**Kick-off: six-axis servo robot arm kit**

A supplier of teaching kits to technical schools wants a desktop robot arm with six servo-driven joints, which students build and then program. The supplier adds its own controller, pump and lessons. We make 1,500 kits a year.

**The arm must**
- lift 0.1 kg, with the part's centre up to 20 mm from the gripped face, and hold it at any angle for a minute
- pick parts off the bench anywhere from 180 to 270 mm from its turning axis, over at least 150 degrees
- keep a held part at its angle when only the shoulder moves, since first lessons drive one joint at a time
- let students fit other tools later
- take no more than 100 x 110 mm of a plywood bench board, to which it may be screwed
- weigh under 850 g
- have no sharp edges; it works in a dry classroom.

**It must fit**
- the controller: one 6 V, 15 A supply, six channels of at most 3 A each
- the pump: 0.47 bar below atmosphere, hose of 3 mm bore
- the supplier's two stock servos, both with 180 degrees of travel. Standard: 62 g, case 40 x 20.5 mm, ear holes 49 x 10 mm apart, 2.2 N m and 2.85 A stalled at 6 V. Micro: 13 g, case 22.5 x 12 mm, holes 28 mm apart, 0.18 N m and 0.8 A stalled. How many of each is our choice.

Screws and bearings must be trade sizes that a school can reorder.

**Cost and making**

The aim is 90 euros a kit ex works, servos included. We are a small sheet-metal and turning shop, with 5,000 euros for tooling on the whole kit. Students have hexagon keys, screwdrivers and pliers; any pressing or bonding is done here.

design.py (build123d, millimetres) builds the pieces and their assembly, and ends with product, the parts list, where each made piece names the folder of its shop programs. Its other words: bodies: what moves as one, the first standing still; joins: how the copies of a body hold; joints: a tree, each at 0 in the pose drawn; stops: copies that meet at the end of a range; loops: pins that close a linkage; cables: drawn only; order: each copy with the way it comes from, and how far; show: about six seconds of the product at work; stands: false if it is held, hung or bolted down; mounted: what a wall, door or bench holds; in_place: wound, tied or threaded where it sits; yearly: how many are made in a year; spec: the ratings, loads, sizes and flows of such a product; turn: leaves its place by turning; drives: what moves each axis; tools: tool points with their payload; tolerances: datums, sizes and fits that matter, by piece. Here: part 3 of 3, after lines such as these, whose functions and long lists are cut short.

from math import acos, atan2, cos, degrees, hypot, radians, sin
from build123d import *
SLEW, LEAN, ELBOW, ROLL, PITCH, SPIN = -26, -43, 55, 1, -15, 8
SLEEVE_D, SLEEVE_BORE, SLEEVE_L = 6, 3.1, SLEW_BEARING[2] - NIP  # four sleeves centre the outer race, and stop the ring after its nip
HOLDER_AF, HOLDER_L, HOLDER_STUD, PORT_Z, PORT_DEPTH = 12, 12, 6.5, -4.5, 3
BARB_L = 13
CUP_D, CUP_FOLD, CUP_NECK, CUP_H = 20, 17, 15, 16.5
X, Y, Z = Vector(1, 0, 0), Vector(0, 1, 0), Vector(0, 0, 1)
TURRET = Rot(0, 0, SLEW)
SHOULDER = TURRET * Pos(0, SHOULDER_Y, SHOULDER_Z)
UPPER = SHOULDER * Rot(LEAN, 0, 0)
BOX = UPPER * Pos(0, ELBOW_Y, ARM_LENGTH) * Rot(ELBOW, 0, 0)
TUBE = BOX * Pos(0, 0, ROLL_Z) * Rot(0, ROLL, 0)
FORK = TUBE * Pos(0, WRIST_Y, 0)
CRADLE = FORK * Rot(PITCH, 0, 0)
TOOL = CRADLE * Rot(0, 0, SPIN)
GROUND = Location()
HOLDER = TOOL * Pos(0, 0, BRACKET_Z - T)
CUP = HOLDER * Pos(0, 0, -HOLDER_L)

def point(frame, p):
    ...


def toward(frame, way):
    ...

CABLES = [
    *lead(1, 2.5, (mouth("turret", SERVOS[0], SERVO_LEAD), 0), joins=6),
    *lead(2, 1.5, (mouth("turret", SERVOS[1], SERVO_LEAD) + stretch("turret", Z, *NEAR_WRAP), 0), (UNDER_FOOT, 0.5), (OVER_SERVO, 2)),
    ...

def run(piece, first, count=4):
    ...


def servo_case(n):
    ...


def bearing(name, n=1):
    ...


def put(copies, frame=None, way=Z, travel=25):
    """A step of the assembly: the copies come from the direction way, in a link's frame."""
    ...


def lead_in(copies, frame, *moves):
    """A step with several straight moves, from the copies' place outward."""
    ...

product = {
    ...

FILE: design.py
    # Supply: the user's controller (not part of the kit) gives one rail, 6 V and 15 A (all six stalled draw 13), through its fuse and latching stop switch,
    # which cuts all six drives. No channel may draw over 3 A.
    # Each servo has its own bridge and potentiometer, and one lead of 22 AWG (3 A): brown ground, red supply, orange pulse (50 Hz, 500 to 2500 us).
    # Plug 1: J1, by the rear bundle. Plugs 2 and 3: J2 and J3, by the shoulder wraps. Plug 4: J4, behind the upper arm. Each of these 2.85 A stalled.
    # Plugs 5 and 6: J5 and J6, 0.8 A stalled, along the forearm. There are no brakes, fans or other sensors, so the arm sags without power.
    # The servos are ordered with leads to length, so there are no extensions: 250, 450, 450, 500, 750 and 700. Ties hold them on the tube, the upper arm
    # and the turret. Between the ties they have, against the most that any pose needs: lead 6 over the pitch axis 71 for 48, leads 5 and 6 over roll and
    # elbow 217 for 207, lead 4 over the elbow 116 for 106, and all three over the shoulder 168 for 118. The two wraps that bend are cut to 235 and 95.
    # The hose, 765 long, leads to the user's vacuum pump and release valve. From barb to tube tie it has 148 for 128, and on to the turret's tie 388 for 371.
    "cables": CABLES,
    # Each servo is driven to mid travel before its horn goes on. The base and roll servos slide on to what they drive, and settle there
    # before their screws are tightened; for the roll servo the tube is held square to the box.
    "order": [
        {"group": "slewing bearing", "steps": [
            put("Slewing hub-1"), put(bearing("Slewing"), GROUND, -Z), put("Servo horn-1", GROUND, Z), put(run("Hub screw", 1), GROUND, -Z),
            put("Clamp disc-1", GROUND, -Z), put(run("Base standoff", 1), GROUND, -Z)]},
        {"group": "near cheek", "steps": [
            put("Near cheek-1"), put(servo_case(2) + ["Servo output-2"], TURRET, X), put(run("Servo screw", 5), TURRET, X, 45)]},
        {"group": "upper arm", "steps": [
            put("Upper arm-1"), put("Elbow axle-1", TURRET, X, 40), put("Servo horn-2", TURRET, X),
            *[lead_in(copy, UPPER, (-8, 0, 0), (0, 30, 0)) for copy in run("Arm screw", 1)], put(bearing("Idler"), TURRET, -X)]},
        {"group": "far cheek", "steps": [
            put("Far cheek-1"), put(servo_case(3) + ["Servo output-3"], TURRET, -X), put(run("Servo screw", 9), TURRET, -X, 45), put("Servo horn-3", TURRET, X),
            put("Spline screw-2", TURRET, X), put("Crank-1", TURRET, X), put("Idler hub-1", TURRET, X), put(run("Crank screw", 1), TURRET, X)]},
        {"group": "turret", "steps": [
            put("Bearing ring-1"), put(run("Ring screw", 1), GROUND, -Z), put(run("Ring sleeve", 1), GROUND, Z), put("@slewing bearing", GROUND, Z),
            put("Turret floor-1", GROUND, Z), put(run("Ring nut", 1), GROUND, Z), put(run("Plate standoff", 1), GROUND, Z),
            put("Base servo plate-1", GROUND, Z), put(run("Screw M3x6", 1), GROUND, Z), put(servo_case(1) + ["Servo output-1"], GROUND, Z), put(run("Servo screw", 1), GROUND, Z, 45),
            put("@near cheek", TURRET, X), put(run("Foot screw", 1, 2), GROUND, -Z), lead_in("Foot nut-1", TURRET, (0, 0, 5), (0, -30, 0)), lead_in("Foot nut-2", TURRET, (0, 0, 5), (0, 30, 0)),
            {**lead_in("@upper arm", TURRET, (-4.5, 0, 0), (0, -60, 0)), "turn": {"at": point(SHOULDER, (0, 0, 0)), "axis": toward(SHOULDER, X), "angle": -LEAN}},
            lead_in("Spline screw-1", TURRET, (-11, 0, 0), (0, -40, 0)),  # set in under the web, and driven through the idler's bore
            put("@far cheek", TURRET, -X), put(run("Foot screw", 3, 2), GROUND, -Z), lead_in("Foot nut-3", TURRET, (0, 0, 5), (0, -30, 0)), lead_in("Foot nut-4", TURRET, (0, 0, 5), (0, 30, 0))]},
        {"group": "link", "steps": [
            put("Link-1"), put(bearing("Link", 1), TURRET, X), put(bearing("Link", 2), TURRET, X), put(run("Link pin", 1, 2), TURRET, X)]},
        {"group": "roll drive", "steps": [
            put(servo_case(4) + ["Servo output-4"]), put("Servo horn-4", BOX, -Y), put("Spline screw-3", BOX, -Y), put("Roll coupling-1", BOX, -Y),
            put(run("Coupling screw", 1), BOX, -Y)]},
        {"group": "tube", "steps": [
            put("Forearm tube-1"), put("Roll spindle-1", TUBE, Y), put("Tube screw-1", TUBE, -Z), put("Tube plug-1", TUBE, -Y), put("Tube tie-1", TUBE, -Z),
            put("Screw M3x8-1", TUBE, -Z)]},
        {"group": "elbow box", "steps": [
            put("Elbow box-1"), put(bearing("Pivot", 1), BOX, X), put(bearing("Pivot", 2), BOX, -X), put(bearing("Roll"), BOX, -Y),
            put("Roll servo plate-1", BOX, Y, 30), put(run("Screw M3x6", 5, 2), BOX, X), put(run("Screw M3x6", 7, 2), BOX, -X),
            put("@tube", BOX, -Y, 30), put("@roll drive", BOX, Y, 60), put("Cross screw-1", TUBE, Z), put(run("Servo screw", 13), BOX, Y, 45)]},
        {"group": "cradle", "steps": [put("Wrist cradle-1"), lead_in("Micro horn-1", CRADLE, (-4, 0, 0), (0, 0, 25)), put("Micro horn screw-3", CRADLE, X)]},
        {"group": "fork", "steps": [put("Wrist fork-1"), put(bearing("Pivot", 3), FORK, -X)]},
        {"group": "bracket", "steps": [
            put("Cup bracket-1"), put("Cup holder-1", TOOL, -Z), put("Holder nut-1", TOOL, Z),
            lead_in("Hose barb-1", TOOL, (-4, 0, 0), (0, 0, -20)), lead_in("Blind barb-1", TOOL, (4, 0, 0), (0, 0, -20))]},
        {"group": "drive disc", "steps": [put("Drive disc-1"), put("Tool horn-1", TOOL, -Z), put(run("Micro horn screw", 4, 2), TOOL, -Z)]},
        {"group": "tool", "steps": [
            put("Tool disc-1"), put(run("Disc screw", 1, 2), TOOL, -Z), put(run("Nut M3", 1, 2), TOOL, Z), put(run("Disc shim", 1, 2), TOOL, Z),
            put(run("Disc screw", 3, 2), TOOL, Z), put(run("Nut M3", 5, 2), TOOL, -Z), put(run("Nut M3", 7, 2), TOOL, -Z), put(run("Tool standoff", 1), TOOL, -Z),
            put("@drive disc", TOOL, Z), put(run("Nut M3", 3, 2), TOOL, Z)]},
        put("Base-1"), put("@turret", GROUND, Z), put(run("Base nut", 1), GROUND, -Z),
        put("@elbow box", UPPER, Z, 50), put("Elbow screw-1", BOX, X), put("Elbow pin-1", BOX, -X), put("@link", BOX, Y, 45), put(run("Link screw", 1, 2), BOX, -X, 50),
        put("@fork", FORK, -Y), put(run("Screw M3x8", 2, 2), FORK, -Y, 60),
        put("@cradle", CRADLE, -Z, 30), put(["Micro servo case-1", "Micro servo output-1"], FORK, X), put(run("Micro servo screw", 1, 2), FORK, X),
        *[lead_in(copy, FORK, (-2.2, 0, 0), (0, 0, 25)) for copy in run("Nut M2", 1, 2)],  # the rear one is held with flat pliers, from below
        lead_in("Micro horn screw-1", CRADLE, (-7, 0, 0), (0, 0, 30)), put("Wrist pin-1", FORK, -X), lead_in("Wrist nut-1", CRADLE, (4, 0, 0), (0, 0, 25)),
        put(["Micro servo case-2", "Micro servo output-2"], CRADLE, Z, 40), put(run("Micro servo screw", 3, 2), CRADLE, Z, 35), put(run("Nut M2", 3, 2), CRADLE, -Z),
        put("@tool", TOOL, -Z), put("Micro horn screw-2", TOOL, -Z),
        put("@bracket", TOOL, -Z), put(run("Bracket screw", 1), TOOL, -Z), put(["Cup stem-1", "Suction cup-1"], TOOL, -Z),
        put(run("Servo plug", 1, 6) + ["Hose connector-1"], GROUND, Z),  # the plugs come crimped on the leads and lie loose, like the hose's end
        *[{**put(f"{name} wrap-1"), "in_place": "wound"} for name in ("Near", "Far", "Wrist", "Trunk")],
        *[{**put(f"{name} tie-1"), "in_place": "tied"} for name in ("Arm", "Trunk", "Hose")],
    ],
    "show": [
        {"move": {"J2 shoulder": 63, "J3 elbow": -30, "J5 pitch": -30}, "seconds": 1.2},
        {"move": {"J2 shoulder": 35, "J3 elbow": -35, "J5 pitch": 3, "J1 base": 30}, "seconds": 0.8},
        {"move": {"J1 base": 70, "J2 shoulder": 35, "J3 elbow": -65, "J4 roll": 70, "J5 pitch": -80, "J6 tool": 60}, "seconds": 1.1},
        {"move": {"J1 base": 100, "J2 shoulder": 45, "J3 elbow": -30, "J4 roll": 0, "J5 pitch": -12, "J6 tool": -60}, "seconds": 1.0},
        {"move": {"J2 shoulder": 63, "J3 elbow": -30, "J5 pitch": -30}, "seconds": 0.5},
        {"move": {"J2 shoulder": 35, "J3 elbow": -25, "J5 pitch": -7}, "seconds": 0.5},
        {"move": {"J1 base": 0, "J2 shoulder": 0, "J3 elbow": 0, "J5 pitch": 0, "J6 tool": 0}, "seconds": 1.1},
    ],
    "tolerances": {"Ring sleeve": {"datums": [[(SLEEVE_D + SLEEVE_BORE) / 4, 0, 0]], "features": [{"at": [(SLEEVE_D + SLEEVE_BORE) / 4, 0, SLEEVE_L], "place": 0.05}]}},
    "stands": False,
    "mounted": ["Base-1"],  # by M3 screws through its feet: the arm reaches far beyond them
    "spec": {"grams": 700, "volts": 6,
             "flows": [{"of": "air", "bar": -0.47, "in": point(CUP, (0, 0, 2 - CUP_H)), "out": point(HOLDER, (1 - HOLDER_AF / 2 - BARB_L, 0, PORT_Z)), "bore": 2}]},
}
